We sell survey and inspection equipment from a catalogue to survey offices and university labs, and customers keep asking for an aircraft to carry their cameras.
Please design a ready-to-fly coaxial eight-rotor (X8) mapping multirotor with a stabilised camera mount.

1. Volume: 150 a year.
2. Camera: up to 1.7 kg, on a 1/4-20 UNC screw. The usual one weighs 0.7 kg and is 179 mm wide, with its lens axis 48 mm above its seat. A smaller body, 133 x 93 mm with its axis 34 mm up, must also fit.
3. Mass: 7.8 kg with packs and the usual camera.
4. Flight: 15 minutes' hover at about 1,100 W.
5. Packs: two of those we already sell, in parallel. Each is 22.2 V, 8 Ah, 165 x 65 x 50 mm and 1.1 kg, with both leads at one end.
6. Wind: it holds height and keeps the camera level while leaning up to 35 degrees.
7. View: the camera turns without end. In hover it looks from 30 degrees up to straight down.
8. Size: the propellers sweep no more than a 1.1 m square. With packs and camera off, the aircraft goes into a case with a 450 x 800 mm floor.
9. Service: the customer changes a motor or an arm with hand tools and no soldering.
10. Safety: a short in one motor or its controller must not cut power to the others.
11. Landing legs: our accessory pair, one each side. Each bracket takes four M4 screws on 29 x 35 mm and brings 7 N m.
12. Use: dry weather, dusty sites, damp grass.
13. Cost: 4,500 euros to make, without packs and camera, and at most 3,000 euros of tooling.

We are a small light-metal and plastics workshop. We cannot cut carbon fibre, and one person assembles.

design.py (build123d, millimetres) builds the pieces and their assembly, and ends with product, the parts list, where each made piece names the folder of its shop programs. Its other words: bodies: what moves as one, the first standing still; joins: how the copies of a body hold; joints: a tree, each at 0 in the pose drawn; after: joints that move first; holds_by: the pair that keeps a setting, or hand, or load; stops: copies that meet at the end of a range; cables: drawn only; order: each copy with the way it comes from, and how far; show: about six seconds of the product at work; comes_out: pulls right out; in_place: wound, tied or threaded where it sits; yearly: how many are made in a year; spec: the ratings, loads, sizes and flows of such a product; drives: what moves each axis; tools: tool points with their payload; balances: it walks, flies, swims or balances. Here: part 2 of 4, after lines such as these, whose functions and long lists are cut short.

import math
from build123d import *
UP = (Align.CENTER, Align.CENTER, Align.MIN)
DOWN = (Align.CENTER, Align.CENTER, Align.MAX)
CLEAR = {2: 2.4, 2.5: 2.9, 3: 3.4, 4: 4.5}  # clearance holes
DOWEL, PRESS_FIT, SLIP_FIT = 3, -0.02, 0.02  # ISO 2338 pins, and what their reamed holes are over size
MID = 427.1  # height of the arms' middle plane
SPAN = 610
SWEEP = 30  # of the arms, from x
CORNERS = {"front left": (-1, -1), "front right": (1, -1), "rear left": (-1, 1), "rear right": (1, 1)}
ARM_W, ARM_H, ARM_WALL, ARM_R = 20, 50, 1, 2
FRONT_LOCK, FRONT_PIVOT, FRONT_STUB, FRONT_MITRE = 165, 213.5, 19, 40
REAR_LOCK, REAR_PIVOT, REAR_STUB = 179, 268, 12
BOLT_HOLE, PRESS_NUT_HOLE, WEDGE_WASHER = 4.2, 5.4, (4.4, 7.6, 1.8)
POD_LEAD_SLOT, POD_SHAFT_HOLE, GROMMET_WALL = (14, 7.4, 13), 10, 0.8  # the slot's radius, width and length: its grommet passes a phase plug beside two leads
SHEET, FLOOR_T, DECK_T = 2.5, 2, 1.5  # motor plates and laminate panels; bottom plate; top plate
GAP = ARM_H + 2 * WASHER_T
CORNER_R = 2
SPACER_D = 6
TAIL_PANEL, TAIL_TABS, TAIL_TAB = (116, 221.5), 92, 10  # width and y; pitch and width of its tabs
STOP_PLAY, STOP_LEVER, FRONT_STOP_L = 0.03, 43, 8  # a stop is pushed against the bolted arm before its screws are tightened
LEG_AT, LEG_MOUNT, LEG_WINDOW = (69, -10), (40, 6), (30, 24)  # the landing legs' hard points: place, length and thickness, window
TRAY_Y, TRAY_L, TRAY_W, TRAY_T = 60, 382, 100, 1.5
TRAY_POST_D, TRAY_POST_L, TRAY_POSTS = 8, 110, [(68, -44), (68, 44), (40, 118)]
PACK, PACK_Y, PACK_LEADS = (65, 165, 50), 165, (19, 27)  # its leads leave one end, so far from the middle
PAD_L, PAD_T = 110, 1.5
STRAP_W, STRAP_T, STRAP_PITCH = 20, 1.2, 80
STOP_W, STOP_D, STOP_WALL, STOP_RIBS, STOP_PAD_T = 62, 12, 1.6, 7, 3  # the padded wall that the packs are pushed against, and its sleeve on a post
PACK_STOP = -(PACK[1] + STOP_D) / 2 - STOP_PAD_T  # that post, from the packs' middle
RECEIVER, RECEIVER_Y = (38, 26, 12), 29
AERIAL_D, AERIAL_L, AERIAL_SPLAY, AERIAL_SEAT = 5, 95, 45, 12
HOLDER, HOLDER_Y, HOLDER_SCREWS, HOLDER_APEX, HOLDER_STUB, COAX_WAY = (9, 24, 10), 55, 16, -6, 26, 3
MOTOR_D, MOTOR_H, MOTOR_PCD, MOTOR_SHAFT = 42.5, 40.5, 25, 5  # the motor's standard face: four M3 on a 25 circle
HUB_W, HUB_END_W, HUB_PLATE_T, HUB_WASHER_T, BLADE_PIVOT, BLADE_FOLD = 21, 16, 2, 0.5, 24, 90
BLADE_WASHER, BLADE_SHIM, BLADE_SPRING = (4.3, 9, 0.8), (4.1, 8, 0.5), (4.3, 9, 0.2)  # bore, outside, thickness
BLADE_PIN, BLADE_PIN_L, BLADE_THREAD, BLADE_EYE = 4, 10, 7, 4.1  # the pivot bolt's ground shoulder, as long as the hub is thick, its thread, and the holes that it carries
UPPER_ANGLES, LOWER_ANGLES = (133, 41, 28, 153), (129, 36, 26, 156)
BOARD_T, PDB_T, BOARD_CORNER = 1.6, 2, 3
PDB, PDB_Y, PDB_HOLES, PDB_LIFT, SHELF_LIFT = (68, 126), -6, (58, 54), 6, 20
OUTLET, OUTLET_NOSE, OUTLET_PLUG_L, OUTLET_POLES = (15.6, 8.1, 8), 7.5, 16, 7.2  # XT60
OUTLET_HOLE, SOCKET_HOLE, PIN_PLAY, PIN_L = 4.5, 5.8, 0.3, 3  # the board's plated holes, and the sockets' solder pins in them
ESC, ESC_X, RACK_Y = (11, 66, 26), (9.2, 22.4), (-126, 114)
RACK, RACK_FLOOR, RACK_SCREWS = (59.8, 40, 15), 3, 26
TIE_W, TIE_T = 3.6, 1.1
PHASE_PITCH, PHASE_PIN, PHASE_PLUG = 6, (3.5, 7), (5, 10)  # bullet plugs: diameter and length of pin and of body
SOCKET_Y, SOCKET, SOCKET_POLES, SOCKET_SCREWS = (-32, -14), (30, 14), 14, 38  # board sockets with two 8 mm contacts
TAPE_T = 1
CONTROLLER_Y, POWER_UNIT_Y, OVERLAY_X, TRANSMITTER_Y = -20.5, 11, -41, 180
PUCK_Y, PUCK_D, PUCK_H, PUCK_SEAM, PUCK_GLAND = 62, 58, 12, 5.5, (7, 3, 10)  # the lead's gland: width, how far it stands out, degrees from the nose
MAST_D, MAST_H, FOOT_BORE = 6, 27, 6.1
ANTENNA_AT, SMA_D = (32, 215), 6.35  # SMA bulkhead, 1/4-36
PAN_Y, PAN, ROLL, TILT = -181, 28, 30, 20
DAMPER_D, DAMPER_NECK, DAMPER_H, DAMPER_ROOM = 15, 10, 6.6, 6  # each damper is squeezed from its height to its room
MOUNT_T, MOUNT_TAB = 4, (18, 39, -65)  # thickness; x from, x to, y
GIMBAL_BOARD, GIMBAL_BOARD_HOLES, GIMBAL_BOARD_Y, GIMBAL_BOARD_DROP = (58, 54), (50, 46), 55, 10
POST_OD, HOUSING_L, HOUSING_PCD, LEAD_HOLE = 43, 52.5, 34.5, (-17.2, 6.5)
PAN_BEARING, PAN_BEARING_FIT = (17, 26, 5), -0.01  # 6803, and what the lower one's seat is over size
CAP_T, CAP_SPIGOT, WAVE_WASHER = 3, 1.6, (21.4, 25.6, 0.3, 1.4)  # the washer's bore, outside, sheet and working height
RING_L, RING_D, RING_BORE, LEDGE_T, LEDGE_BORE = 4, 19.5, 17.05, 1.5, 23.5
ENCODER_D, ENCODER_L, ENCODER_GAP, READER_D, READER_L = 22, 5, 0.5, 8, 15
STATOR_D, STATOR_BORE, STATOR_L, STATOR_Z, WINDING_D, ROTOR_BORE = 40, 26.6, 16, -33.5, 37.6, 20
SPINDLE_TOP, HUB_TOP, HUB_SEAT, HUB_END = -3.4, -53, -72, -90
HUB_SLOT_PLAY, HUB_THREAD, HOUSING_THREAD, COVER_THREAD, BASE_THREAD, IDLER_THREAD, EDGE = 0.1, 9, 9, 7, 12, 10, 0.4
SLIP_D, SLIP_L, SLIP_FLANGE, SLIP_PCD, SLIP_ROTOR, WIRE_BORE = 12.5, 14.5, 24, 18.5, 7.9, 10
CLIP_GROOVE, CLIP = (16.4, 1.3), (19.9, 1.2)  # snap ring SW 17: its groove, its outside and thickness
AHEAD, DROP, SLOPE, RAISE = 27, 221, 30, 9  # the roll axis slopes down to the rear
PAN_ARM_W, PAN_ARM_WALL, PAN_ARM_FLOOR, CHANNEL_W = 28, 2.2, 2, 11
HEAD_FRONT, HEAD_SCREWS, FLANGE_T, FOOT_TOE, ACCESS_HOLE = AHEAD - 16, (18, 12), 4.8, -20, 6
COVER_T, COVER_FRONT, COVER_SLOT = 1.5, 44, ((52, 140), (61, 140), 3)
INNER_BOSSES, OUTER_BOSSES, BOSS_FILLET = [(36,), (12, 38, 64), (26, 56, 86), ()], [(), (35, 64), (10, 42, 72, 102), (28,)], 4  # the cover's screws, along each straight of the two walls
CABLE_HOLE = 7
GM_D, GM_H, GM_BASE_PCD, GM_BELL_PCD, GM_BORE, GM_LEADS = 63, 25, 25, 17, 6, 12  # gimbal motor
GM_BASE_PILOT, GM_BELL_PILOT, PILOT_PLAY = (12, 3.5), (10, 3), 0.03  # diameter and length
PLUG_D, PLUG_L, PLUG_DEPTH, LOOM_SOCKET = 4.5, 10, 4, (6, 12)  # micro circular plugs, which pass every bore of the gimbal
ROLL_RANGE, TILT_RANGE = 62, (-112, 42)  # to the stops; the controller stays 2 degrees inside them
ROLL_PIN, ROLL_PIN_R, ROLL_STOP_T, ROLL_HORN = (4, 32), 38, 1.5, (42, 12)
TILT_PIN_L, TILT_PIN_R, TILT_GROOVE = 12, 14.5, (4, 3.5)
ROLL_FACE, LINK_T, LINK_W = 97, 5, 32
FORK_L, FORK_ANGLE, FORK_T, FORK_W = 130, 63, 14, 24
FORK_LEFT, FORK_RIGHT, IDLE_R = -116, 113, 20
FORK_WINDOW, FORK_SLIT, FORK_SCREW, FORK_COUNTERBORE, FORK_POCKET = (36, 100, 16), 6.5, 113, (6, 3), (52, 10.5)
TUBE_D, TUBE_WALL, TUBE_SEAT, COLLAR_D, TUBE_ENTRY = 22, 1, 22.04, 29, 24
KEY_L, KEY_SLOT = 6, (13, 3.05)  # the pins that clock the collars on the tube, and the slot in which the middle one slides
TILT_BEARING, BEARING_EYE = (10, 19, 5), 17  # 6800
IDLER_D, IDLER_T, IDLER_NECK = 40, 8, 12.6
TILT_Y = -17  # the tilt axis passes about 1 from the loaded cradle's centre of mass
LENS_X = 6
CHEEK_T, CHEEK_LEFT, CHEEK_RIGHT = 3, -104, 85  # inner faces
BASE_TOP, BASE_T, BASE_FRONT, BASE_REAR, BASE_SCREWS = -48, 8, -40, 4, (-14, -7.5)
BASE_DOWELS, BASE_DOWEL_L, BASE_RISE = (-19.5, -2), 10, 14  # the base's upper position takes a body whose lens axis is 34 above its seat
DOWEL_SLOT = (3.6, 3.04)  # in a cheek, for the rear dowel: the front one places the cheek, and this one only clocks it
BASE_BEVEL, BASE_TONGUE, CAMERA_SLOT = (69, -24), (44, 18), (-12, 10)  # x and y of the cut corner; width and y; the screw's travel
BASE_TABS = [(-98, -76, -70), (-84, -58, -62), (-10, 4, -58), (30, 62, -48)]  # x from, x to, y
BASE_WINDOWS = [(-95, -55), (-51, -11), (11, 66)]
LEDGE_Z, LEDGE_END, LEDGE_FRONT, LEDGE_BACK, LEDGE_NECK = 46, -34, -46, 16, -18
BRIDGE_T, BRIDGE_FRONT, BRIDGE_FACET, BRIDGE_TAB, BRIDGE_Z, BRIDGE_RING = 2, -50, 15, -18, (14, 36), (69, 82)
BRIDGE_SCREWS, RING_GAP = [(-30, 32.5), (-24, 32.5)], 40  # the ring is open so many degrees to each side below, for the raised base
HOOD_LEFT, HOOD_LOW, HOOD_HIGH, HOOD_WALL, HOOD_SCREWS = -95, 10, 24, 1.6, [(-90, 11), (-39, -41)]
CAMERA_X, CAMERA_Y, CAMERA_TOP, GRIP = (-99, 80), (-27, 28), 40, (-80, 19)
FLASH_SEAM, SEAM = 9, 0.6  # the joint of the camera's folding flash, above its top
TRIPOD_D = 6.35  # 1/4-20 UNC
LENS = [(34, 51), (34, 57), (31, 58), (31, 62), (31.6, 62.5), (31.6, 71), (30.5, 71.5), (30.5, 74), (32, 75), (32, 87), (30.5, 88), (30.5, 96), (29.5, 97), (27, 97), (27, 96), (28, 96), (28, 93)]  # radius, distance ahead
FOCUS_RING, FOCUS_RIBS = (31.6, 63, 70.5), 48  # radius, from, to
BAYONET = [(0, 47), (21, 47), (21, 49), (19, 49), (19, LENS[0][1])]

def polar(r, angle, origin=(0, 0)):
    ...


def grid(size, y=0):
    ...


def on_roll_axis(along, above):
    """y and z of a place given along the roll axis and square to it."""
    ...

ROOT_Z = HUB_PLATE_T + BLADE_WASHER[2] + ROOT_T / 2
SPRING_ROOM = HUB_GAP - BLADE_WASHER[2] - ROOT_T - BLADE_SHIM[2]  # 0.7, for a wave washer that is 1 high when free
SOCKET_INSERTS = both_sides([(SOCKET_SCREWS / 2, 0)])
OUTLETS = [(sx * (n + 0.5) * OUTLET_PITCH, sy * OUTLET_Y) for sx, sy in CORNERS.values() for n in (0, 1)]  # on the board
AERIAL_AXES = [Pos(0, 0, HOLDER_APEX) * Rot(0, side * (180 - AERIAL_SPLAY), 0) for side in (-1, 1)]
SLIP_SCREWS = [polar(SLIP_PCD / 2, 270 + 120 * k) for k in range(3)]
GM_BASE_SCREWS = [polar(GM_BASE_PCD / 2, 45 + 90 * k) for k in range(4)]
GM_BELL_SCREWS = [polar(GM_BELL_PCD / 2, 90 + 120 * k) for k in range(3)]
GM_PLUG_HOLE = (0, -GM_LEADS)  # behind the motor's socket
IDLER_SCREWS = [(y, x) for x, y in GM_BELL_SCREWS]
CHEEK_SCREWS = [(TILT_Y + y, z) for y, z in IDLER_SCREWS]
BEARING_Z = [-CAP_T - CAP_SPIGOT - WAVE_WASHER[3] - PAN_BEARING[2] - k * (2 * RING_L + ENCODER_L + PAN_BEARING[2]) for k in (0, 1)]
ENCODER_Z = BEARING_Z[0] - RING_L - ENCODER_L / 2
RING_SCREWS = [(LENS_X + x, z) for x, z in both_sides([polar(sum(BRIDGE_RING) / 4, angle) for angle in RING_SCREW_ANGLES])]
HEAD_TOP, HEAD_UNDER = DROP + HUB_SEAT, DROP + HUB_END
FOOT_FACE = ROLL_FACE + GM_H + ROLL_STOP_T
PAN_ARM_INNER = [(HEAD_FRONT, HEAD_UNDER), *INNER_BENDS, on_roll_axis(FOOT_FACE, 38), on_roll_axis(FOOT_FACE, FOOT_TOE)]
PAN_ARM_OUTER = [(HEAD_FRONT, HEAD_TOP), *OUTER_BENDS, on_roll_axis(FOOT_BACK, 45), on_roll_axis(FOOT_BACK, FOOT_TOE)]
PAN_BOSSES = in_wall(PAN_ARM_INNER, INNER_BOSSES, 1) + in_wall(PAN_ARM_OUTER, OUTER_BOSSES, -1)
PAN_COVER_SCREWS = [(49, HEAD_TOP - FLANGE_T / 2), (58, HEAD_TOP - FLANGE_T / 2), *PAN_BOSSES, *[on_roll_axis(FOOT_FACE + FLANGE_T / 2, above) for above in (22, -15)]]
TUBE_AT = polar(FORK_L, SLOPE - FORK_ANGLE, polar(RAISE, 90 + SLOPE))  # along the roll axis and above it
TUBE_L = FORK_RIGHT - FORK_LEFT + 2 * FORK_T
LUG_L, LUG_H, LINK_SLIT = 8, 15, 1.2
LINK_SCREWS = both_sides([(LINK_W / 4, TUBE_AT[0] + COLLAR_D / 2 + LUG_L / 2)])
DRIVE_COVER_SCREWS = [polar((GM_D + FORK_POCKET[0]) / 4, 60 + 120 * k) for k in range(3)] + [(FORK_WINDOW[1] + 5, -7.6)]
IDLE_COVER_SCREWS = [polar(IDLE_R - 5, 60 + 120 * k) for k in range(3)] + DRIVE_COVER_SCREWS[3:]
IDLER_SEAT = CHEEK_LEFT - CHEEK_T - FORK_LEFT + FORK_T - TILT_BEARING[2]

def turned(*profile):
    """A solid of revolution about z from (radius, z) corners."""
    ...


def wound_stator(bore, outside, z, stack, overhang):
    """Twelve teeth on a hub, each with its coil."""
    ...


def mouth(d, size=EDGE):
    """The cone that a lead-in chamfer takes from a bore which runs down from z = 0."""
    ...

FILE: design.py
def make_bearing_spacer():  # between an inner ring and the encoder's ring
    with BuildPart() as ring:
        Cylinder(RING_D / 2, RING_L, align=UP)
        Hole(RING_BORE / 2)
    return ring.part


def make_pan_encoder_ring():
    with BuildPart() as ring:
        Cylinder(RING_D / 2, ENCODER_L)
        Cylinder(ENCODER_D / 2, ENCODER_L - 1)
        Hole(RING_BORE / 2)
    return ring.part


def make_pan_encoder_reader():
    with BuildPart() as reader:
        Cylinder(READER_D / 2, READER_L, align=UP)
        with Locations((0, 0, READER_L)):
            Cylinder(READER_D / 2 - 1.5, 1, align=UP)
    return reader.part


def waved(bore, outside, sheet, high, waves):
    """A wave washer at its working height."""
    wave = (high - sheet) / 2
    rims = [Edge.make_spline([(*polar(d / 2, angle), wave + wave * math.cos(math.radians(waves * angle))) for angle in range(0, 360, 10)], periodic=True) for d in (bore, outside)]
    with BuildPart() as washer:
        extrude(Face.make_surface_from_curves(*rims), amount=sheet, dir=(0, 0, 1))
    return washer.part


def make_wave_washer():
    return waved(*WAVE_WASHER, 3)


def make_blade_spring():  # presses a blade's root on its nylon washer, so lightly that the spinning blade finds its own line
    return waved(*BLADE_SPRING, SPRING_ROOM, 2)


SPINDLE_STEPS = [(PAN_BEARING[0], SPINDLE_TOP), (ROTOR_BORE - 0.04, BEARING_Z[1]), (ROTOR_BORE + 3, STATOR_Z - STATOR_L), (POST_OD, HUB_TOP)]  # diameter and where it starts
GROOVE_Z = BEARING_Z[0] + PAN_BEARING[2]
SLIP_POCKET, HUB_POCKET = (SLIP_D + 1, -SLIP_L - 1), (14, HUB_TOP - 5)  # diameter, floor


def make_pan_spindle():
    with BuildPart() as spindle:
        for (d, top), (_, bottom) in zip(SPINDLE_STEPS, SPINDLE_STEPS[1:] + [(0, HUB_END)]):
            with Locations((0, 0, top)):
                Cylinder(d / 2, top - bottom, align=DOWN)
        chamfer([e for e in spindle.edges().filter_by(GeomType.CIRCLE) if e.radius > POST_OD / 2 - 1 or e.arc_center.Z == SPINDLE_TOP], EDGE)
        with BuildSketch(Plane.XY.offset(GROOVE_Z)):
            Circle(POST_OD / 2)
            Circle(CLIP_GROOVE[0] / 2, mode=Mode.SUBTRACT)
        extrude(amount=CLIP_GROOVE[1], mode=Mode.SUBTRACT)
        Hole(WIRE_BORE / 2)
        Cylinder(SLIP_POCKET[0] / 2, -SLIP_POCKET[1], align=DOWN, mode=Mode.SUBTRACT)
        with Locations((0, 0, HUB_POCKET[1])):
            Cylinder(HUB_POCKET[0] / 2, -HUB_END, align=DOWN, mode=Mode.SUBTRACT)
        with Locations((0, 0, HUB_SEAT)):
            Box(PAN_ARM_W + HUB_SLOT_PLAY, POST_OD, POST_OD, align=DOWN, mode=Mode.SUBTRACT)  # the slot that locates the pan arm
            with Locations(*grid(HEAD_SCREWS)):
                Cylinder(3 / 2, HUB_THREAD, align=UP, mode=Mode.SUBTRACT)
    return spindle.part


def make_pan_stator():
    with BuildPart() as stator:
        with BuildSketch(Plane.XY.offset(STATOR_Z)):
            Circle(STATOR_D / 2)
            Circle(STATOR_BORE / 2, mode=Mode.SUBTRACT)
        extrude(amount=-STATOR_L)
        with BuildSketch(Plane.XY.offset(STATOR_Z + 2.5)):
            with PolarLocations((WINDING_D + STATOR_BORE) / 4, 12):
                RectangleRounded((WINDING_D - STATOR_BORE) / 2 - 0.6, 6, 1.5)
        extrude(amount=-STATOR_L - 5)
    return stator.part


def make_pan_rotor():
    return turned((ROTOR_BORE / 2, STATOR_Z - STATOR_L), (STATOR_BORE / 2 - 0.4, STATOR_Z - STATOR_L), (STATOR_BORE / 2 - 0.4, STATOR_Z), (ROTOR_BORE / 2, STATOR_Z))


def make_slip_ring_case():
    with BuildPart() as case:
        add(turned((2.1, -SLIP_L), (SLIP_D / 2, -SLIP_L), (SLIP_D / 2, 0), (SLIP_FLANGE / 2, 0), (SLIP_FLANGE / 2, 2), (0, 2), (0, 0), (2.1, 0)))
        with Locations(*SLIP_SCREWS):
            Hole(CLEAR[2] / 2)
    return case.part


def make_slip_ring_rotor():
    return turned((0, -SLIP_L - 7), (SLIP_ROTOR / 2, -SLIP_L - 7), (SLIP_ROTOR / 2, -SLIP_L - 0.2), (2.05, -SLIP_L - 0.2), (2.05, -0.2), (0, -0.2))


def between(a, b, width):
    """A round-ended slot from a to b."""
    with BuildSketch() as slot:
        SlotCenterPoint((Vector(a) + Vector(b)) / 2, b, width)
    return slot.sketch


def pan_arm_sketch():
    with BuildSketch() as side:
        Polygon(*PAN_ARM_INNER, *PAN_ARM_OUTER[::-1], align=None)
        fillet([v for v in side.vertices() if any(math.dist((v.X, v.Y), p) < 0.01 for p in PAN_ARM_INNER[1:-1])], 12)
        fillet([v for v in side.vertices() if any(math.dist((v.X, v.Y), p) < 0.01 for p in PAN_ARM_OUTER[1:] + PAN_ARM_INNER[-1:])], 3)
    return side.sketch


CHANNEL_LINE = FOOT_FACE + FLANGE_T + CHANNEL_W / 2
CHANNEL = [(HEAD_FRONT + 7, HEAD_UNDER + 7.7), (58, HEAD_UNDER + 7.7), (108, 78.5), on_roll_axis(CHANNEL_LINE - 2.2, 43), on_roll_axis(CHANNEL_LINE, 26), on_roll_axis(CHANNEL_LINE, -12)]  # the cables' way down the pan arm
PAN_FOOT = Plane((0, *on_roll_axis(FOOT_FACE, 0)), x_dir=(1, 0, 0), z_dir=(0, *polar(1, -SLOPE)))
PAN_HEAD = Plane((0, AHEAD, HEAD_TOP), x_dir=(1, 0, 0), z_dir=(0, 0, -1))


def make_pan_arm():
    open_side = Plane.YZ.offset(-PAN_ARM_W / 2)
    with BuildPart() as arm:
        extrude(open_side * pan_arm_sketch(), PAN_ARM_W, dir=(1, 0, 0))
        with BuildSketch(open_side) as channel:
            for a, b in zip(CHANNEL, CHANNEL[1:]):
                add(between(a, b, CHANNEL_W))
            bows = channel.edges().filter_by(GeomType.CIRCLE)
            fillet([v for v in channel.vertices() if min(bow.distance_to(v) for bow in bows) > 1], 6)  # no edge for the cables to chafe on
            with Locations(*PAN_BOSSES):
                Circle(FLANGE_T / 2, mode=Mode.SUBTRACT)
            fillet([v for v in channel.vertices() if any(math.dist((v.X, v.Y), at) < FLANGE_T / 2 + 0.01 for at in PAN_BOSSES)], BOSS_FILLET)
        extrude(amount=PAN_ARM_W - PAN_ARM_FLOOR, mode=Mode.SUBTRACT)
        for face, bore, screws in ((PAN_FOOT, GM_BASE_PILOT[0], GM_BASE_SCREWS), (PAN_HEAD, CABLE_HOLE, grid(HEAD_SCREWS))):
            with Locations(face):
                Cylinder(bore / 2, FLANGE_T + 3, align=UP, mode=Mode.SUBTRACT)
                with Locations(*screws):
                    Cylinder(CLEAR[3] / 2, FLANGE_T, align=UP, mode=Mode.SUBTRACT)
                with Locations(*[(x, y, FLANGE_T) for x, y in screws]):
                    Cylinder(ACCESS_HOLE / 2, CHANNEL_W + 3, align=UP, mode=Mode.SUBTRACT)  # the screws go in from behind
        with Locations(PAN_FOOT), Locations(GM_PLUG_HOLE):
            Cylinder(CABLE_HOLE / 2, FLANGE_T + 3, align=UP, mode=Mode.SUBTRACT)
        with Locations(open_side), Locations(*PAN_COVER_SCREWS):
            Cylinder(2.5 / 2, COVER_THREAD, align=UP, mode=Mode.SUBTRACT)
    return arm.part


def make_pan_arm_cover():  # screwed along both walls, it closes the arm's section against twisting
    with BuildPart() as cover:
        with BuildSketch():
            add(pan_arm_sketch())
            with Locations((COVER_FRONT, HEAD_TOP)):
                Rectangle(COVER_FRONT, 3 * (HEAD_TOP - HEAD_UNDER), align=(Align.MAX, Align.CENTER), mode=Mode.SUBTRACT)
            add(between(*COVER_SLOT), mode=Mode.SUBTRACT)
        extrude(amount=COVER_T, dir=(0, 0, 1))
        with Locations(*PAN_COVER_SCREWS):
            Hole(CLEAR[2.5] / 2)
    return cover.part


# ---------------------------------------------------------------- Gimbal: roll and tilt
def pilot(d, length):
    """A motor's centring boss, bored for a cable bush."""
    radius = (d - PILOT_PLAY) / 2
    return turned((CABLE_HOLE / 2, 0), (radius, 0), (radius, length - EDGE), (radius - EDGE, length), (CABLE_HOLE / 2, length))


def make_gimbal_motor_base():
    with BuildPart() as base:
        add(turned((5.1, 0), (GM_D / 2 - 0.5, 0), (GM_D / 2, 0.5), (GM_D / 2, 7), (GM_D / 2 - 1.5, 7), (GM_D / 2 - 1.5, 5), (10, 5), (10, 18.5), (5.1, 18.5)))
        with Locations(Rot(180, 0, 0)):
            add(pilot(*GM_BASE_PILOT))
        with Locations(*GM_BASE_SCREWS):
            Hole(3 / 2)
        with Locations((0, GM_LEADS)):
            Cylinder(PLUG_D / 2, PLUG_DEPTH, align=UP, mode=Mode.SUBTRACT)  # socket
    return base.part


def make_gimbal_motor_stator():
    return wound_stator(20, 52, 8.5, 8, 2)


def make_gimbal_motor_board():  # the encoder's reader and the driver
    return turned((12.5, 18.5), (25.5, 18.5), (25.5, 19.7), (12.5, 19.7))


def make_gimbal_motor_encoder_ring():
    return turned((12, 20.5), (17, 20.5), (17, 22), (12, 22))


def make_gimbal_motor_bell():
    with BuildPart() as bell:
        add(turned((GM_BORE / 2, 0.5), (5.05, 0.5), (5.05, 19), (12, 19), (12, 22), (28.5, 22), (28.5, 17), (26.4, 17), (26.4, 7.5), (30.5, 7.5), (30.5, 15), (29.8, 15.5), (29.8, GM_H - 1.5), (28.3, GM_H), (GM_BORE / 2, GM_H)))
        with Locations(*[(x, y, GM_H) for x, y in GM_BELL_SCREWS]):
            Hole(3 / 2, 5.8)
        with Locations((0, 0, GM_H)):
            add(pilot(*GM_BELL_PILOT))
    return bell.part


def make_roll_stop():  # lies under the roll motor; the roll link's pin meets its horns
    reach, width = ROLL_HORN
    with BuildPart() as stop:
        with BuildSketch() as flat:
            with Locations(Rot(0, 0, ROLL_RANGE - 90) * Pos(0, ROLL_PIN[0] / 2 + STOP_PLAY)):
                Rectangle(reach, width, align=(Align.MIN, Align.MIN))
            mirror(about=Plane.YZ)
            Circle(GM_LEADS + CABLE_HOLE)
            fillet(flat.vertices().filter_by(lambda v: abs(v.X) > 1), CORNER_R)
            Circle(GM_BASE_PILOT[0] / 2 + 0.1, mode=Mode.SUBTRACT)
        extrude(amount=ROLL_STOP_T)
        with Locations(*GM_BASE_SCREWS):
            Hole(CLEAR[3] / 2)
        with Locations((0, GM_LEADS)):
            Hole(CABLE_HOLE / 2)
    return stop.part


def roll_link_sketch():
    with BuildSketch() as side:
        Polygon((ROLL_FACE - LINK_T, TUBE_AT[1]), (ROLL_FACE, TUBE_AT[1]), (ROLL_FACE, LINK_W / 2), (ROLL_FACE - LINK_T, LINK_W / 2), align=None)
        with Locations(TUBE_AT):
            Circle(COLLAR_D / 2)
            Rectangle(COLLAR_D / 2 + LUG_L, LUG_H, align=(Align.MIN, Align.CENTER))
        fillet([v for v in side.vertices() if abs(math.dist((v.X, v.Y), TUBE_AT) - COLLAR_D / 2) < 0.01], 6.5)
    return side.sketch


def make_roll_link():
    """y runs along the roll axis. The collar squeezes the cross tube, which slides in it to balance the fork."""
    with BuildPart() as link:
        with BuildSketch(Plane.YZ):
            add(roll_link_sketch())
            with Locations(TUBE_AT):
                Circle(TUBE_SEAT / 2, mode=Mode.SUBTRACT)
                Rectangle(COLLAR_D, LINK_SLIT, align=(Align.MIN, Align.CENTER), mode=Mode.SUBTRACT)
        extrude(amount=LINK_W / 2, both=True)
        with Locations(Pos(LINK_W / 2, *TUBE_AT) * Rot(0, 90, 0)):
            add(mouth(TUBE_SEAT), mode=Mode.SUBTRACT)
        with Locations((0, *TUBE_AT)):
            Cylinder((DOWEL + PRESS_FIT) / 2, COLLAR_D, align=DOWN, mode=Mode.SUBTRACT)
        with Locations(Plane.XZ.offset(-ROLL_FACE)):
            Cylinder(GM_BELL_PILOT[0] / 2, LINK_T, align=UP, mode=Mode.SUBTRACT)
            with Locations((0, -ROLL_PIN_R)):
                Cylinder((ROLL_PIN[0] + PRESS_FIT) / 2, LINK_T, align=UP, mode=Mode.SUBTRACT)
            with Locations(*GM_BELL_SCREWS):
                Cylinder(CLEAR[3] / 2, LINK_T, align=UP, mode=Mode.SUBTRACT)
        with Locations(*[(x, y, TUBE_AT[1]) for x, y in LINK_SCREWS]):
            Cylinder(3 / 2, LUG_H, align=UP, mode=Mode.SUBTRACT)
            Cylinder(CLEAR[3] / 2, LUG_H, align=DOWN, mode=Mode.SUBTRACT)
    return link.part


TUBE_HOLES, TUBE_KEYS, TUBE_SLOT = (FORK_T / 2, FORK_RIGHT + FORK_T - TUBE_ENTRY), (FORK_T / 2, TUBE_L - FORK_T / 2), FORK_RIGHT + FORK_T
TUBE_CLOCK = FORK_ANGLE - SLOPE - 90  # from the roll link's pin round to the fork arms' pins


def make_cross_tube():
    with BuildPart() as tube:
        Cylinder(TUBE_D / 2, TUBE_L, align=UP)
        chamfer(tube.edges().filter_by(GeomType.CIRCLE), EDGE)
        Hole(TUBE_D / 2 - TUBE_WALL)
        with Locations(*[Pos(0, 0, z) * Rot(0, 0, TUBE_CLOCK) * Rot(0, -90, 0) for z in TUBE_HOLES]):
            Cylinder(CABLE_HOLE / 2, TUBE_D, align=UP, mode=Mode.SUBTRACT)  # the cable's way in and out
        with Locations(*[Pos(0, 0, z) * Rot(0, 0, TUBE_CLOCK) * Rot(0, 90, 0) for z in TUBE_KEYS]):
            Cylinder((DOWEL + SLIP_FIT) / 2, TUBE_D, align=UP, mode=Mode.SUBTRACT)
        with BuildSketch(Plane.YZ), Locations((0, TUBE_SLOT)):
            SlotOverall(*KEY_SLOT, rotation=90)
        extrude(amount=TUBE_D, mode=Mode.SUBTRACT)
    return tube.part


def fork_arm_sketch(head):
    with BuildSketch() as side:
        Circle(head)
        Rectangle(FORK_L, FORK_W, align=(Align.MIN, Align.CENTER))
        with Locations((FORK_L, 0)):
            Circle(COLLAR_D / 2)
        fillet([v for v in side.vertices() if abs(abs(v.Y) - FORK_W / 2) < 0.01], 20)
    return side.sketch


def fork_arm(head, cover_screws):
    """The slit and the window leave two legs, which the cross screw draws together round the tube."""
    start, end, width = FORK_WINDOW
    with BuildPart() as arm:
        extrude(fork_arm_sketch(head), FORK_T)
        with BuildSketch():
            with Locations(((start + end) / 2, 0)):
                SlotOverall(end - start, width)
            with Locations((FORK_L, 0)):
                Circle(TUBE_SEAT / 2)
                Rectangle(FORK_L - end + width / 2, FORK_SLIT, align=(Align.MAX, Align.CENTER))
        extrude(amount=FORK_T, mode=Mode.SUBTRACT)
        with Locations(Pos(FORK_L, 0, 0) * Rot(180, 0, 0)):
            add(mouth(TUBE_SEAT), mode=Mode.SUBTRACT)
        with Locations(Pos(FORK_L, 0, FORK_T / 2) * Rot(0, 90, 0)):
            Cylinder((DOWEL + PRESS_FIT) / 2, COLLAR_D, align=UP, mode=Mode.SUBTRACT)
        with Locations(Pos(FORK_SCREW, 0, FORK_T / 2) * Rot(-90, 0, 0)):
            Cylinder(3 / 2, FORK_W, align=DOWN, mode=Mode.SUBTRACT)
            with Locations((0, 0, FORK_W / 2)):
                Cylinder(CLEAR[3] / 2, FORK_W / 2, align=DOWN, mode=Mode.SUBTRACT)
                Cylinder(FORK_COUNTERBORE[0] / 2, 2 * FORK_COUNTERBORE[1], mode=Mode.SUBTRACT)
        with Locations(*[(x, y, FORK_T) for x, y in cover_screws]):
            Hole(2.5 / 2, COVER_THREAD)
    return arm.part


def make_drive_arm():
    with BuildPart() as arm:
        add(fork_arm(GM_D / 2, DRIVE_COVER_SCREWS))
        with BuildSketch(Plane.XY.offset(FORK_T)):
            Circle(FORK_POCKET[0] / 2)
            Rectangle(FORK_WINDOW[0] + FORK_WINDOW[2] / 2, FORK_SLIT, align=(Align.MIN, Align.CENTER))
        extrude(amount=-FORK_POCKET[1], mode=Mode.SUBTRACT)
        Hole(GM_BASE_PILOT[0] / 2)
        with Locations(GM_PLUG_HOLE):
            Hole(CABLE_HOLE / 2)
        with Locations(*GM_BASE_SCREWS):
            Hole(CLEAR[3] / 2)
    return arm.part


def tilt_groove_sketch():
    """The idler hub's pin runs in it, and meets its ends."""
    spare = math.degrees(((TILT_GROOVE[0] - DOWEL) / 2 - STOP_PLAY) / TILT_PIN_R)
    with BuildSketch() as groove:
        SlotArc(Edge.make_circle(TILT_PIN_R, start_angle=180 - FORK_ANGLE + TILT_RANGE[0] + spare, end_angle=180 - FORK_ANGLE + TILT_RANGE[1] - spare), TILT_GROOVE[0])
    return groove.sketch


def make_idle_arm():
    with BuildPart() as arm:
        add(fork_arm(IDLE_R, IDLE_COVER_SCREWS))
        with Locations((0, 0, FORK_T)):
            CounterBoreHole(BEARING_EYE / 2, TILT_BEARING[1] / 2, TILT_BEARING[2])
            add(mouth(TILT_BEARING[1]), mode=Mode.SUBTRACT)
        extrude(tilt_groove_sketch(), TILT_GROOVE[1], dir=(0, 0, 1), mode=Mode.SUBTRACT)
    return arm.part


def fork_cover(head, screws, eye):
    with BuildPart() as cover:
        extrude(fork_arm_sketch(head), COVER_T)
        with Locations(*screws):
            Hole(CLEAR[2.5] / 2)
        if eye:
            Hole(eye / 2)
    return cover.part


def make_drive_arm_cover():
    return fork_cover(GM_D / 2, DRIVE_COVER_SCREWS, 0)


def make_idle_arm_cover():  # also retains the bearing
    return fork_cover(IDLE_R, IDLE_COVER_SCREWS, BEARING_EYE)


IDLER_END = IDLER_SEAT + TILT_BEARING[2] - 0.2


def make_idler_hub():
    with BuildPart() as hub:
        for d, length in [(IDLER_D, IDLER_T), (IDLER_NECK, IDLER_SEAT), (TILT_BEARING[0], IDLER_END)]:
            Cylinder(d / 2, length, align=UP)
        Cylinder((GM_BELL_PILOT[0] - PILOT_PLAY) / 2, GM_BELL_PILOT[1], align=DOWN)
        chamfer([e for e in hub.edges().filter_by(GeomType.CIRCLE) if e.radius == IDLER_D / 2 or not -1 < e.arc_center.Z < IDLER_SEAT + 1], EDGE)
        with Locations((-TILT_PIN_R, 0)):
            Hole((DOWEL + PRESS_FIT) / 2)
        with Locations(*IDLER_SCREWS):
            Hole(3 / 2)
        with Locations((0, 0, IDLER_END)):
            Hole(4 / 2, IDLER_THREAD)
    return hub.part

# ---------------------------------------------------------------- Cradle and camera
def make_cradle_base():
    with BuildPart() as base:
        with BuildSketch(Plane.XY.offset(BASE_TOP)) as plan:
            Polygon((CHEEK_LEFT, BASE_FRONT), (BASE_BEVEL[0], BASE_FRONT), (CHEEK_RIGHT, BASE_BEVEL[1]), (CHEEK_RIGHT, BASE_REAR), (CHEEK_LEFT, BASE_REAR), align=None)
            Rectangle(*BASE_TONGUE, align=(Align.CENTER, Align.MIN))
            for left, right, front in BASE_TABS:
                Polygon((left, front), (right, front), (right, BASE_FRONT), (left, BASE_FRONT), align=None)
            fillet([v for v in plan.vertices() if CHEEK_LEFT < v.X < CHEEK_RIGHT], 3.2)
            for left, right in BASE_WINDOWS:
                with Locations(((left + right) / 2, (BASE_FRONT + BASE_REAR) / 2)):
                    RectangleRounded(right - left, BASE_REAR - BASE_FRONT - 8, 5.5, mode=Mode.SUBTRACT)
            add(between(*[(0, y) for y in CAMERA_SLOT], TRIPOD_D + 0.45), mode=Mode.SUBTRACT)  # the camera slides here to balance: back for a heavier lens, forward for a shorter body
        extrude(amount=-BASE_T)
        for x, turn in ((CHEEK_LEFT, 90), (CHEEK_RIGHT, -90)):
            with Locations(*[Pos(x, y, BASE_TOP - BASE_T / 2) * Rot(0, turn, 0) for y in BASE_SCREWS]):
                Cylinder(3 / 2, BASE_THREAD, align=UP, mode=Mode.SUBTRACT)
            with Locations(*[Pos(x, y, BASE_TOP - BASE_T / 2) * Rot(0, turn, 0) for y in BASE_DOWELS]):
                Cylinder((DOWEL + PRESS_FIT) / 2, BASE_THREAD, align=UP, mode=Mode.SUBTRACT)
    return base.part


BASE_ROWS = [BASE_TOP - BASE_T / 2 + rise for rise in (0, BASE_RISE)]
CHEEK_SEATS = [((TILT_Y, 0), GM_BELL_PILOT[0]), *[((BASE_DOWELS[0], z), DOWEL + SLIP_FIT) for z in BASE_ROWS]]  # reamed in one set-up with the slots, so that both ends of the tilt axis line up
CHEEK_SLOTS = [(BASE_DOWELS[1], z) for z in BASE_ROWS]


def cheek_sketch(top, toe):
    """In y and z. top: the corners that close the outline above the bridge's screws; toe: those at the front of its foot."""
    bottom = BASE_TOP - BASE_T
    with BuildSketch() as cheek:
        Polygon((toe[-1][0], bottom), (BASE_REAR - 2, bottom), *top, (-34, BRIDGE_Z[1]), (-34, -10), *toe, align=None)
        fillet([v for v in cheek.vertices() if v.Y <= BRIDGE_Z[1]], 3)
        with Locations(*CHEEK_SCREWS, *[(y, z) for y in BASE_SCREWS for z in BASE_ROWS]):
            Circle(CLEAR[3] / 2, mode=Mode.SUBTRACT)
        for at, d in CHEEK_SEATS:
            with Locations(at):
                Circle(d / 2, mode=Mode.SUBTRACT)
        with Locations(*CHEEK_SLOTS):
            SlotOverall(*DOWEL_SLOT, mode=Mode.SUBTRACT)
        with Locations(*BRIDGE_SCREWS):
            Circle(CLEAR[2] / 2, mode=Mode.SUBTRACT)
    return cheek.sketch


def make_drive_cheek():
    with BuildPart() as cheek:
        with BuildSketch():
            add(cheek_sketch([(BASE_REAR - 2, 14), (BRIDGE_TAB + 2, BRIDGE_Z[1])], [(BASE_BEVEL[1], -24)]))
        extrude(amount=CHEEK_T)
    return cheek.part


def ledge_sketch():
    """The flange that carries the sensors, in plan."""
    start = CHEEK_LEFT + CHEEK_T
    with BuildSketch() as ledge:
        Polygon((start, LEDGE_NECK), (HOOD_LEFT, LEDGE_NECK), (HOOD_LEFT + LEDGE_NECK - LEDGE_FRONT, LEDGE_FRONT), (LEDGE_END, LEDGE_FRONT), (LEDGE_END, LEDGE_BACK), (start, LEDGE_BACK), align=None)
        fillet([v for v in ledge.vertices() if v.X > start], 2)
        with Locations(*HOOD_SCREWS):
            Circle(CLEAR[3] / 2, mode=Mode.SUBTRACT)
    return ledge.sketch


IDLE_CHEEK_TOP = [(BASE_REAR - 2, 0), (LEDGE_BACK, 30), (LEDGE_BACK, LEDGE_Z - CHEEK_T), (LEDGE_NECK, LEDGE_Z - CHEEK_T), (LEDGE_NECK, BRIDGE_Z[1])]
IDLE_CHEEK_TOE = [(-25, -22), (-25, -32), (BASE_FRONT + 4, BASE_TOP + 4)]


def make_idle_cheek():
    with BuildPart() as cheek:
        extrude(Plane.YZ.offset(CHEEK_LEFT) * cheek_sketch(IDLE_CHEEK_TOP, IDLE_CHEEK_TOE), CHEEK_T, dir=(-1, 0, 0))
        with BuildSketch(Plane.XZ.offset(-LEDGE_BACK)):
            with Locations((CHEEK_LEFT + CHEEK_T, LEDGE_Z - CHEEK_T)):
                Circle(2 * CHEEK_T)
                Circle(CHEEK_T, mode=Mode.SUBTRACT)
                Rectangle(2 * CHEEK_T, 2 * CHEEK_T, align=(Align.MAX, Align.MIN), mode=Mode.INTERSECT)
        extrude(amount=LEDGE_BACK - LEDGE_NECK)
        extrude(Plane.XY.offset(LEDGE_Z) * ledge_sketch(), CHEEK_T, dir=(0, 0, 1))
    return cheek.part


def bridge_line(inset):
    """The bridge's corners in plan, so far inside its outer face."""
    cut = inset * math.tan(math.radians(22.5))
    left = [(CHEEK_LEFT + inset, BRIDGE_TAB), (CHEEK_LEFT + inset, BRIDGE_FRONT + BRIDGE_FACET + cut), (CHEEK_LEFT + BRIDGE_FACET + cut, BRIDGE_FRONT + inset)]
    return left + [(CHEEK_LEFT + CHEEK_RIGHT - x, y) for x, y in left[::-1]]


def lens_opening_sketch():
    with BuildSketch() as opening:
        Circle(BRIDGE_RING[0] / 2)
        Polygon((0, 0), *[polar(BRIDGE_RING[1], side * RING_GAP - 90) for side in (-1, 1)], align=None)
    return opening.sketch


def make_lens_bridge():
    with BuildPart() as bridge:
        with BuildSketch(Plane.XY.offset(BRIDGE_Z[0])):
            with BuildLine():
                FilletPolyline(*bridge_line(0), radius=2 * BRIDGE_T)
                FilletPolyline(*bridge_line(BRIDGE_T), radius=BRIDGE_T)
                for end in (0, -1):
                    Line(bridge_line(0)[end], bridge_line(BRIDGE_T)[end])
            make_face()
        extrude(amount=BRIDGE_Z[1] - BRIDGE_Z[0], dir=(0, 0, 1))
        with Locations(Plane.XZ.offset(-BRIDGE_FRONT)):
            with Locations((LENS_X, 0)):
                Cylinder(BRIDGE_RING[1] / 2, BRIDGE_T, align=DOWN)
            with Locations(*RING_SCREWS):
                Hole(2 / 2, BRIDGE_T)
        with BuildSketch(Plane.XZ.offset(-BRIDGE_FRONT)), Locations((LENS_X, 0)):
            add(lens_opening_sketch())
        extrude(amount=-BRIDGE_T, mode=Mode.SUBTRACT)
        with Locations(Plane.YZ), Locations(*BRIDGE_SCREWS):
            Hole(2 / 2)
    return bridge.part


def hood_body(wall):
    corner = LEDGE_NECK - LEDGE_FRONT - 0.6 * wall
    left, right, front, back = HOOD_LEFT + wall, LEDGE_END - wall, LEDGE_FRONT + wall, LEDGE_BACK - wall
    with BuildPart() as body:
        with BuildSketch() as plan:
            Polygon((left, front + corner), (left + corner, front), (right, front), (right, back), (left, back), align=None)
            fillet(plan.vertices(), 3 - wall)
        extrude(amount=HOOD_HIGH - wall)
        slope = math.degrees(math.atan2(HOOD_HIGH - HOOD_LOW, LEDGE_END - 20 - HOOD_LEFT))
        split(bisect_by=Plane(Pos(HOOD_LEFT, 0, HOOD_LOW - wall) * Rot(0, -slope, 0)), keep=Keep.BOTTOM)
    return body.part


def make_sensor_hood():
    with BuildPart() as hood:
        add(hood_body(0))
        add(hood_body(HOOD_WALL), mode=Mode.SUBTRACT)
        with Locations(*HOOD_SCREWS):
            Cylinder(7.4 / 2, HOOD_LOW - 0.2, align=UP)
            Cylinder(2.3 / 2, HOOD_LOW - 2, align=UP, mode=Mode.SUBTRACT)
        with Locations((LEDGE_END, -30), (LEDGE_END, 4)):
            Box(4 * HOOD_WALL, 7, 8, align=UP, mode=Mode.SUBTRACT)  # cable notches
    return hood.part


def make_camera_body():
    left, right = CAMERA_X
    front, back = CAMERA_Y
    with BuildPart() as body:
        with BuildSketch(Plane.XY.offset(BASE_TOP)) as plan:
            with Locations(((left + right) / 2, (front + back) / 2)):
                RectangleRounded(right - left, back - front, 12)
            with Locations((GRIP[0], front / 2)):
                SlotCenterToCenter(-front, 2 * GRIP[1], rotation=90)
        extrude(amount=CAMERA_TOP - BASE_TOP)
        fillet(body.edges().group_by(Axis.Z)[-1], 5)
        for z, width, y0, y1 in [(CAMERA_TOP - 1, 64, -45, 30), (CAMERA_TOP + 26, 58, -45, 34), (CAMERA_TOP + 40, 38, -22, 34)]:  # viewfinder and flash
            with BuildSketch(Plane.XY.offset(z)):
                with Locations((LENS_X, (y0 + y1) / 2)):
                    RectangleRounded(width, y1 - y0, 9)
        loft(ruled=True)
        with BuildSketch(Plane.XY.offset(CAMERA_TOP + FLASH_SEAM)), Locations((LENS_X, -25)):
            Rectangle(70, 50)
            with Locations((0, 10)):
                RectangleRounded(60.5, 58.6, 8.3, mode=Mode.SUBTRACT)
        extrude(amount=SEAM, mode=Mode.SUBTRACT)
        with Locations((LENS_X, 10, CAMERA_TOP + 40)):
            Box(22, 22, 3, align=UP)  # accessory shoe
            with Locations((0, 0, 1)):
                Box(13, 22, 2, align=UP, mode=Mode.SUBTRACT)
        with Locations(Plane.XZ), Locations((LENS_X, 0)):
            Cylinder(LENS[0][0] - 1, LENS[0][1], align=UP)  # lens throat
            add(turned(*BAYONET, (0, LENS[0][1])), mode=Mode.SUBTRACT)
        with BuildSketch(Plane.XZ.offset(-back)):
            with Locations((LENS_X, CAMERA_TOP + 20)):
                RectangleRounded(42, 24, 8)  # eyecup
        extrude(amount=-12)
        with BuildSketch(Plane.XZ.offset(-back)):
            with Locations((12, -4)):
                RectangleRounded(104, 64, 4)  # screen
        extrude(amount=-3)
        with Locations((61, 2, CAMERA_TOP)):
            Cylinder(13, 14, align=UP)  # drive dial
            with PolarLocations(13, 24):
                Box(1.2, 1.4, 14, align=UP, mode=Mode.SUBTRACT)
        with Locations(Pos(right - 8, front + 9, CAMERA_TOP + 1) * Rot(0, 90, 0)):
            Cylinder(5, 3)  # strap lug
            Cylinder(1.5, 3, mode=Mode.SUBTRACT)
        with Locations((-52, 8, CAMERA_TOP), (GRIP[0], front - 2, CAMERA_TOP)):
            Cylinder(9, 3, align=UP)  # mode dial and shutter button
        with Locations((0, 0, BASE_TOP)):
            Cylinder(TRIPOD_D / 2, 7, align=UP, mode=Mode.SUBTRACT)
    return body.part


def make_lens_barrel():
    radius, start, end = FOCUS_RING
    with BuildPart() as barrel:
        add(turned(*BAYONET, *LENS, (0, LENS[-1][1])))
        with BuildSketch(Plane.XY.offset(start)), PolarLocations(radius, FOCUS_RIBS):
            Rectangle(1, 1.6)
        extrude(amount=end - start, mode=Mode.SUBTRACT)
    return barrel.part


def make_lens_front():
    radius, seat = LENS[-1]
    with BuildPart() as front:
        with BuildSketch(Plane.XZ):
            with BuildLine():
                Polyline((0, seat + 3), (0, seat), (radius, seat), (radius, seat + 3), (22, seat + 3), (20, seat + 1.5), (17, seat + 1.5), (15, seat + 0.5))
                RadiusArc((15, seat + 0.5), (0, seat + 3), -46)
            make_face()
        revolve()
    return front.part


def make_camera_screw():
    with BuildPart() as screw:
        add(turned((0, -13), (TRIPOD_D / 2, -13), (TRIPOD_D / 2, 0), (8, 0), (8, 3.5), (7.5, 4), (0, 4)))
        with Locations((0, 0, 4)):
            Box(16, 1.8, 2, align=DOWN, mode=Mode.SUBTRACT)
    return screw.part


# ---------------------------------------------------------------- Bought units
def case(size, radius=2):
    with BuildPart() as unit:
        with BuildSketch():
            RectangleRounded(*size[:2], radius)
        extrude(amount=size[2])
        fillet(unit.edges().group_by(Axis.Z)[-1], min(radius / 2, size[2] / 4))
    return unit.part


def band(width, height, thickness, breadth):
    """A strap or tie, closed round a rectangle that stands on z = 0."""
    with BuildPart() as loop:
        with BuildSketch(Plane.XZ):
            with Locations((0, height / 2)):
                RectangleRounded(width + 2 * thickness, height + 2 * thickness, thickness)
                Rectangle(width, height, mode=Mode.SUBTRACT)
        extrude(amount=breadth / 2, both=True)
    return loop.part


def make_pack_strap():
    return band(PACK[0], TRAY_T + PAD_T + 2 * PACK[2], STRAP_T, STRAP_W)


def make_pack_belt():  # round the stop and both packs, over their straps
    flank, end, wall = PACK[0] / 2, PACK[1] / 2, PACK_STOP + STOP_D / 2 - STOP_WALL
    with BuildPart() as belt:
        with BuildSketch() as inside:
            Polygon((STOP_D / 2, PACK_STOP - STOP_D / 2), (flank, wall), (flank, end), (-flank, end), (-flank, wall), (-STOP_D / 2, PACK_STOP - STOP_D / 2), align=None)
            with GridLocations(0, STRAP_PITCH, 1, 2):
                Rectangle(PACK[0] + 2 * STRAP_T, STRAP_W)
            room = inside.sketch
            offset(amount=STRAP_T)
            add(room, mode=Mode.SUBTRACT)
        extrude(amount=STRAP_W / 2, both=True)
    return belt.part


def make_speed_controller():
    with BuildPart() as controller:
        add(case(ESC))
        with Locations(*[Pos(0, ESC[1] / 2, ESC[2] / 2 + k * PHASE_PITCH) * Rot(-90, 0, 0) for k in (-1, 0, 1)]):
            Hole(PHASE_PIN[0] / 2, PHASE_PIN[1])
    return controller.part


def make_phase_plug():
    (pin, depth), (body, length) = PHASE_PIN, PHASE_PLUG
    return turned((0, -depth), (pin / 2 - 0.5, -depth), (pin / 2 + 0.02, 0.5 - depth), (pin / 2 + 0.02, 0), (body / 2, 0), (body / 2, length), (0, length))


def make_loom_plug():
    radius = PLUG_D / 2 + 0.02  # the contacts' grip
    return turned((0, -PLUG_DEPTH), (radius - EDGE, -PLUG_DEPTH), (radius, EDGE - PLUG_DEPTH), (radius, PLUG_L - PLUG_DEPTH), (0, PLUG_L - PLUG_DEPTH))


def make_loom_socket():  # in its adhesive holder
    width, length = LOOM_SOCKET
    with BuildPart() as socket:
        Box(width, width, length, align=DOWN)
        Hole(PLUG_D / 2, PLUG_DEPTH)
    return socket.part


def make_cable_tie():
    height = RACK_FLOOR + ESC[2] - TIE_T - 0.3
    with BuildPart() as tie:
        add(band(2 * ESC_X[1] + ESC[0], height, TIE_T, TIE_W))
        with Locations((0, 0, height)):
            Box(6, 6, 4.5, align=UP)
    return tie.part


def keyed(size, inset):
    """A plug's outline, so far inside its size. Two cut corners mark minus, and let it in one way only."""
    with BuildSketch() as outline:
        Rectangle(size[0] - 2 * inset, size[1] - 2 * inset)
        chamfer(outline.vertices().group_by(Axis.X)[-1], size[1] / 3 - 0.6 * inset)
    return outline.sketch


def make_controller_socket():  # XT60
    with BuildPart() as socket:
        extrude(keyed(OUTLET, 0), OUTLET[2], dir=(0, 0, 1))
        extrude(keyed(OUTLET, 0.87), OUTLET[2] + OUTLET_NOSE, dir=(0, 0, 1))  # the contacts' grip
        chamfer(socket.edges().group_by(Axis.Z)[-1], EDGE)
        with GridLocations(OUTLET_POLES, 0, 2, 1):
            Cylinder((OUTLET_HOLE - PIN_PLAY) / 2, PIN_L, align=DOWN)
    return socket.part


def make_controller_plug():  # XT60
    with BuildPart() as plug:
        extrude(keyed(OUTLET, 0), OUTLET_PLUG_L, dir=(0, 0, 1))
        extrude(keyed(OUTLET, 0.9), OUTLET_NOSE, dir=(0, 0, 1), mode=Mode.SUBTRACT)
    return plug.part


def make_battery_socket():  # hangs by its pins under the board; its flange takes the plug's force to the bottom plate
    with BuildPart() as socket:
        with BuildSketch():
            RectangleRounded(SOCKET_SCREWS + 7, SOCKET[1] + 2, 3)
        extrude(amount=4)
        with BuildSketch(Plane.XY.offset(PDB_LIFT)):
            RectangleRounded(*SOCKET, CORNER_R)
        extrude(amount=-PDB_LIFT - 8)
        with BuildSketch(Plane.XY.offset(-8)):
            add(keyed(SOCKET, 1.2))
        extrude(amount=10, mode=Mode.SUBTRACT)
        with Locations(*SOCKET_INSERTS):
            Hole(3 / 2)
        with Locations((0, 0, PDB_LIFT)), GridLocations(SOCKET_POLES, 0, 2, 1):
            Cylinder((SOCKET_HOLE - PIN_PLAY) / 2, PIN_L, align=UP)
    return socket.part


def make_battery_plug():
    with BuildPart() as plug:
        with BuildSketch(Plane.XY.offset(-8)):
            add(keyed(SOCKET, 1.17))  # the contacts' grip
        extrude(amount=10)
        with BuildSketch(Plane.XY.offset(-8)):
            RectangleRounded(*SOCKET, CORNER_R)
        extrude(amount=-18)
    return plug.part


def make_satellite_puck():
    with BuildPart() as puck:
        Cylinder(PUCK_D / 2, PUCK_H, align=UP)
        fillet(puck.edges().group_by(Axis.Z)[-1], 5)
        chamfer(puck.edges().group_by(Axis.Z)[0], 2)
        with BuildSketch(Plane.XY.offset(PUCK_SEAM)):
            Circle(PUCK_D)
            Circle(PUCK_D / 2 - SEAM, mode=Mode.SUBTRACT)
        extrude(amount=SEAM, mode=Mode.SUBTRACT)  # the joint of its two shells
        width, proud, angle = PUCK_GLAND
        with BuildSketch(Plane.XY.offset(2)), Locations(Rot(0, 0, angle) * Pos(0, -PUCK_D / 2)):
            RectangleRounded(width, 2 * proud, 1.5)
        extrude(amount=width)
    return puck.part


def make_receiver_aerial():
    with BuildPart() as aerial:
        Cylinder(AERIAL_D / 2, AERIAL_L, align=UP)
        fillet(aerial.edges().group_by(Axis.Z)[-1], 2)
    return aerial.part


def make_antenna():
    return turned((0, -8), (SMA_D / 2, -8), (SMA_D / 2, 0), (4.5, 0), (4.5, 5), (3.5, 6), (3, 14), (2, 15), (0, 15))


def make_damper():  # its neck stands in the gimbal mount
    bore = SPACER_D / 2
    return turned((bore, -MOUNT_T / 2), (DAMPER_NECK / 2, -MOUNT_T / 2), (DAMPER_NECK / 2, 0), (DAMPER_D / 2, 0), (DAMPER_D / 2, DAMPER_H), (bore, DAMPER_H))


def sleeve(bore, outside, length):
    with BuildPart() as ring:
        Cylinder(outside / 2, length, align=UP)
        Hole(bore / 2)
    return ring.part


def bearing_rings(bore, outside, width):
    return sleeve(bore, bore + 2.9, width), sleeve(bore + 3, outside, width)


def make_circlip():
    with BuildPart() as ring:
        add(sleeve(CLIP_GROOVE[0], *CLIP))
        Box(3, CLIP[0], CLIP[1], align=(Align.CENTER, Align.MAX, Align.MIN), mode=Mode.SUBTRACT)
    return ring.part


def dowel(d, length):  # ISO 2338
    with BuildPart() as pin:
        Cylinder(d / 2, length, align=UP)
        chamfer(pin.edges().filter_by(GeomType.CIRCLE), d / 10)
    return pin.part


def socket_screw(d, length, head, height, key, domed):
    with BuildPart() as screw:
        Cylinder(head / 2, height, align=UP)
        fillet(screw.edges().group_by(Axis.Z)[-1], 0.82 * height if domed else 0.1 * d)
        Cylinder(d / 2, length, align=DOWN)
        with BuildSketch(Plane.XY.offset(height)):
            RegularPolygon(key / 2, 6, major_radius=False)
        extrude(amount=-0.55 * height, mode=Mode.SUBTRACT)
    return screw.part


def button_screw(d, length):  # ISO 7380
    return socket_screw(d, length, *{2.5: (4.7, 1.4, 1.5), 3: (5.7, 1.65, 2), 4: (7.6, 2.2, 2.5)}[d], True)


def cap_screw(d, length):  # ISO 4762
    return socket_screw(d, length, *{2: (3.8, 2, 1.5), 3: (5.5, 3, 2.5), 4: (7, 4, 3)}[d], False)


def make_blade_bolt():  # a shoulder screw: the blade and both hub plates bear on its plain shank, and the nut's washer locks on its end
    with BuildPart() as bolt:
        add(socket_screw(BLADE_PIN, BLADE_PIN_L, 7, 2.5, 2, False))
        Cylinder(3 / 2, BLADE_PIN_L + BLADE_THREAD, align=DOWN)
    return bolt.part


def make_tapping_screw():
    return turned((0, -9.5), (0.3, -9.5), (1.45, -7.2), (1.45, 0), (2.75, 0), (2.75, 1.4), (1.8, 2.4), (0, 2.4))


def hex_nut(d, flats, height, collar=0):
    with BuildPart() as nut:
        with BuildSketch():
            RegularPolygon(flats / 2, 6, major_radius=False)
        extrude(amount=height)
        Cylinder(flats / 2 - 0.2, height + collar, align=UP)
        Hole(d / 2)
    return nut.part


def make_press_nut():
    return turned((2, -0.9), (PRESS_NUT_HOLE / 2, -0.9), (PRESS_NUT_HOLE / 2, 0), (3.95, 0), (3.95, 2), (2, 2))


def make_lead_grommet():  # lines a motor plate's slot
    _, width, length = POD_LEAD_SLOT
    with BuildPart() as grommet:
        for more, depth in ((0.3, SHEET), (2, -GROMMET_WALL)):
            with BuildSketch():
                SlotOverall(length + more, width + more, rotation=90)
                SlotOverall(length - 2 * GROMMET_WALL, width - 2 * GROMMET_WALL, rotation=90, mode=Mode.SUBTRACT)
            extrude(amount=depth)
    return grommet.part


def cable_bush(length):
    stem = (CABLE_HOLE + 0.3) / 2
    return turned((2.8, -length), (stem, -length), (stem, 0), (4.5, 0), (4.5, 0.8), (3.2, 0.8), (2.8, 0.4))


# ---------------------------------------------------------------- Where things stand
FLIP = Rot(180, 0, 0)
FLOOR_Z, CEILING_Z = MID - GAP / 2, MID + GAP / 2  # the plates' inner faces
BELLY_Z, DECK_Z = FLOOR_Z - FLOOR_T, CEILING_Z + DECK_T  # and their outer ones
PDB_Z = FLOOR_Z + PDB_LIFT
SHELF_Z = PDB_Z + PDB_T + SHELF_LIFT
UNITS_Z = SHELF_Z + SHEET + TAPE_T
TRAY_Z = BELLY_Z - TRAY_POST_L - TRAY_T
PACK_Z = TRAY_Z + TRAY_T + PAD_T
MOUNT_Z = BELLY_Z - DAMPER_ROOM - MOUNT_T
GIMBAL_BOARD_Z = MOUNT_Z - GIMBAL_BOARD_DROP
SEAT_Z = ARM_H / 2 + SHEET

HEADINGS = (SWEEP, 180 - SWEEP, -SWEEP, 180 + SWEEP)
ROTOR_AXES = [Pos(sx * SPAN / 2, sy * SPAN / 2, MID) for sx, sy in CORNERS.values()]
ARM_AT = [axis * Rot(0, 0, heading) for axis, heading in zip(ROTOR_AXES, HEADINGS)]
POD_AT = [arm * way * Pos(0, 0, ARM_H / 2) for way in (Pos(), FLIP) for arm in ARM_AT]  # the four upper ones, then the four lower
MOTOR_AT = [pod * Pos(0, 0, SHEET) for pod in POD_AT]
BELL_AT = [axis * Rot(0, 0, angle) * way * Pos(0, 0, SEAT_Z) for way, angles in ((Pos(), UPPER_ANGLES), (FLIP, LOWER_ANGLES)) for axis, angle in zip(ROTOR_AXES, angles)]
BLADE_AT = [at * Rot(0, 0, turn) * Pos(BLADE_PIVOT, 0, MOTOR_H + ROOT_Z) for at in BELL_AT for turn in (0, 180)]
ROOTS = [(FRONT_LOCK, FRONT_PIVOT)] * 2 + [(REAR_LOCK, REAR_PIVOT)] * 2
ESC_AT = [Pos(side * x, y, FLOOR_Z + RACK_FLOOR) * Rot(0, 0, 180 * (y < 0)) for y in RACK_Y for side in (-1, 1) for x in ESC_X]
ROOT_AT = [[arm * way * Pos(x, 0, ARM_H / 2) for x in root for way in (Pos(), FLIP)] for arm, root in zip(ARM_AT, ROOTS)]  # the lock's two, then the pivot's two
TUBE_ENDS = [ARM_AT[0], ARM_AT[1] * FLIP, *ARM_AT[2:]]
PHASE_AT = [esc * Pos(0, ESC[1] / 2, ESC[2] / 2 + k * PHASE_PITCH) * Rot(-90, 0, 0) for esc in ESC_AT for k in (-1, 0, 1)]
OUTLET_AT = [Pos(x, PDB_Y + y, PDB_Z + PDB_T) for x, y in OUTLETS]
LEG_MOUNT_AT = [Plane((side * (LEG_AT[0] - LEG_MOUNT[1] / 2), LEG_AT[1], MID), x_dir=(0, side, 0), z_dir=(side, 0, 0)).location for side in (-1, 1)]
STOP_AT, HOLDER_AT = Pos(0, PACK_Y + PACK_STOP, TRAY_Z + TRAY_T), Pos(0, HOLDER_Y, TRAY_Z)
AERIAL_AT = [HOLDER_AT * axis * Pos(0, 0, AERIAL_SEAT) for axis in AERIAL_AXES]

POST_AT = Pos(0, PAN_Y, MOUNT_Z)
SPINDLE_AT = POST_AT * Rot(0, 0, PAN)
PAN_ARM_AT = SPINDLE_AT * Pos(0, -AHEAD, -DROP)
ROLL_AXIS_AT = PAN_ARM_AT * Rot(-SLOPE, 0, 0)
LINK_AT = ROLL_AXIS_AT * Rot(0, ROLL, 0)
FORK_AT = LINK_AT * Rot(SLOPE, 0, 0) * Pos(0, 0, RAISE)
TILT_AT = FORK_AT * Rot(-TILT, 0, 0)
CRADLE_AT = TILT_AT * Pos(0, -TILT_Y, 0)
ROLL_MOTOR = Pos(0, ROLL_FACE + GM_H, 0) * Rot(90, 0, 0)
DRIVE_ARM_AT, IDLE_ARM_AT = (FORK_AT * Plane((x, 0, 0), x_dir=(0, *polar(1, -FORK_ANGLE)), z_dir=(way, 0, 0)).location for x, way in ((FORK_RIGHT, 1), (FORK_LEFT, -1)))
TUBE_PLACE = DRIVE_ARM_AT * Pos(FORK_L, 0, FORK_T) * FLIP
GM_BASE_AT = [ROLL_AXIS_AT * ROLL_MOTOR, DRIVE_ARM_AT * FLIP]
GM_BELL_AT = [LINK_AT * ROLL_MOTOR, TILT_AT * Pos(FORK_RIGHT, 0, 0) * Rot(0, -90, 0)]
SIDE = Plane.YZ.location
KEY_AT = [LINK_AT * Pos(0, *TUBE_AT) * FLIP, *[arm * Pos(FORK_L, 0, FORK_T / 2) * Rot(0, 90, 0) for arm in (DRIVE_ARM_AT, IDLE_ARM_AT)]]  # z runs out of the tube
CHANNEL_RUN = Vector(0, *CHANNEL[1]) - Vector(0, *CHANNEL[2])
COUPLING_AT = [PAN_ARM_AT * Plane(Vector(PAN_ARM_W / 2 - PAN_ARM_FLOOR - LOOM_SOCKET[0] / 2, *CHANNEL[2]) + CHANNEL_RUN / 2, x_dir=(1, 0, 0), z_dir=CHANNEL_RUN).location * Pos(0, 0.45),
               DRIVE_ARM_AT * Pos(sum(FORK_WINDOW[:2]) / 2, (FORK_WINDOW[2] - LOOM_SOCKET[0]) / 2, FORK_T - LOOM_SOCKET[0]) * Rot(0, 90, 0)]
MOTOR_PLUG_AT = [base * Pos(0, GM_LEADS) * FLIP for base in GM_BASE_AT]
IDLER_AT = TILT_AT * Pos(CHEEK_LEFT - CHEEK_T, 0, 0) * SIDE * FLIP
READER_AT = POST_AT * Pos(0, ENCODER_D / 2 + ENCODER_GAP, ENCODER_Z) * Rot(-90, 0, 0)
LENS_AT = CRADLE_AT * Pos(LENS_X, 0, 0) * Rot(90, 0, 0)
LEDGE_AT = CRADLE_AT * Pos(0, 0, LEDGE_Z + CHEEK_T)
TAIL_PANEL_AT = Pos(0, TAIL_PANEL[1], MID) * Rot(-90, 0, 0)
SENSOR, SENSOR_AT, CONVERTER, CONVERTER_AT = (21, 21, 5), (-77, -6), (24, 40, 9), (-50, -12)
TAPE_AT = [*[Pos(0, y, UNITS_Z - TAPE_T) for y in (CONTROLLER_Y, POWER_UNIT_Y)], Pos(0, RECEIVER_Y, TRAY_Z + TRAY_T), TAIL_PANEL_AT * Pos(OVERLAY_X, 0) * FLIP, Pos(0, TRANSMITTER_Y, FLOOR_Z),
           TAIL_PANEL_AT * Pos(0, 0, SHEET), Pos(0, PUCK_Y, DECK_Z + MAST_H), LEDGE_AT * Pos(*SENSOR_AT), LEDGE_AT * Pos(*CONVERTER_AT)]
ON_TAPE = [place * Pos(0, 0, TAPE_T) for place in TAPE_AT]


def heads_up(points, z, place=Pos()):
    return [place * Pos(x, y, z) for x, y in points]


def heads_down(points, z, place=Pos()):
    return [place * Pos(x, y, z) * FLIP for x, y in points]


BUSH_AT = {
    "Pan arm-1": PAN_ARM_AT * PAN_HEAD.location * FLIP,
    "Gimbal mount-1": POST_AT * Pos(LEAD_HOLE[0], 0, MOUNT_T),
    "Cross tube-1": TUBE_PLACE * Pos(-TUBE_D / 2, 0, TUBE_HOLES[1]) * Rot(0, -90, 0),
    **{f"Gimbal motor base-{k + 1}": at * FLIP * Pos(0, 0, GM_BASE_PILOT[1]) for k, at in enumerate(GM_BASE_AT)},
    **{f"Gimbal motor bell-{k + 1}": at * Pos(0, 0, GM_H + GM_BELL_PILOT[1]) for k, at in enumerate(GM_BELL_AT)},
}
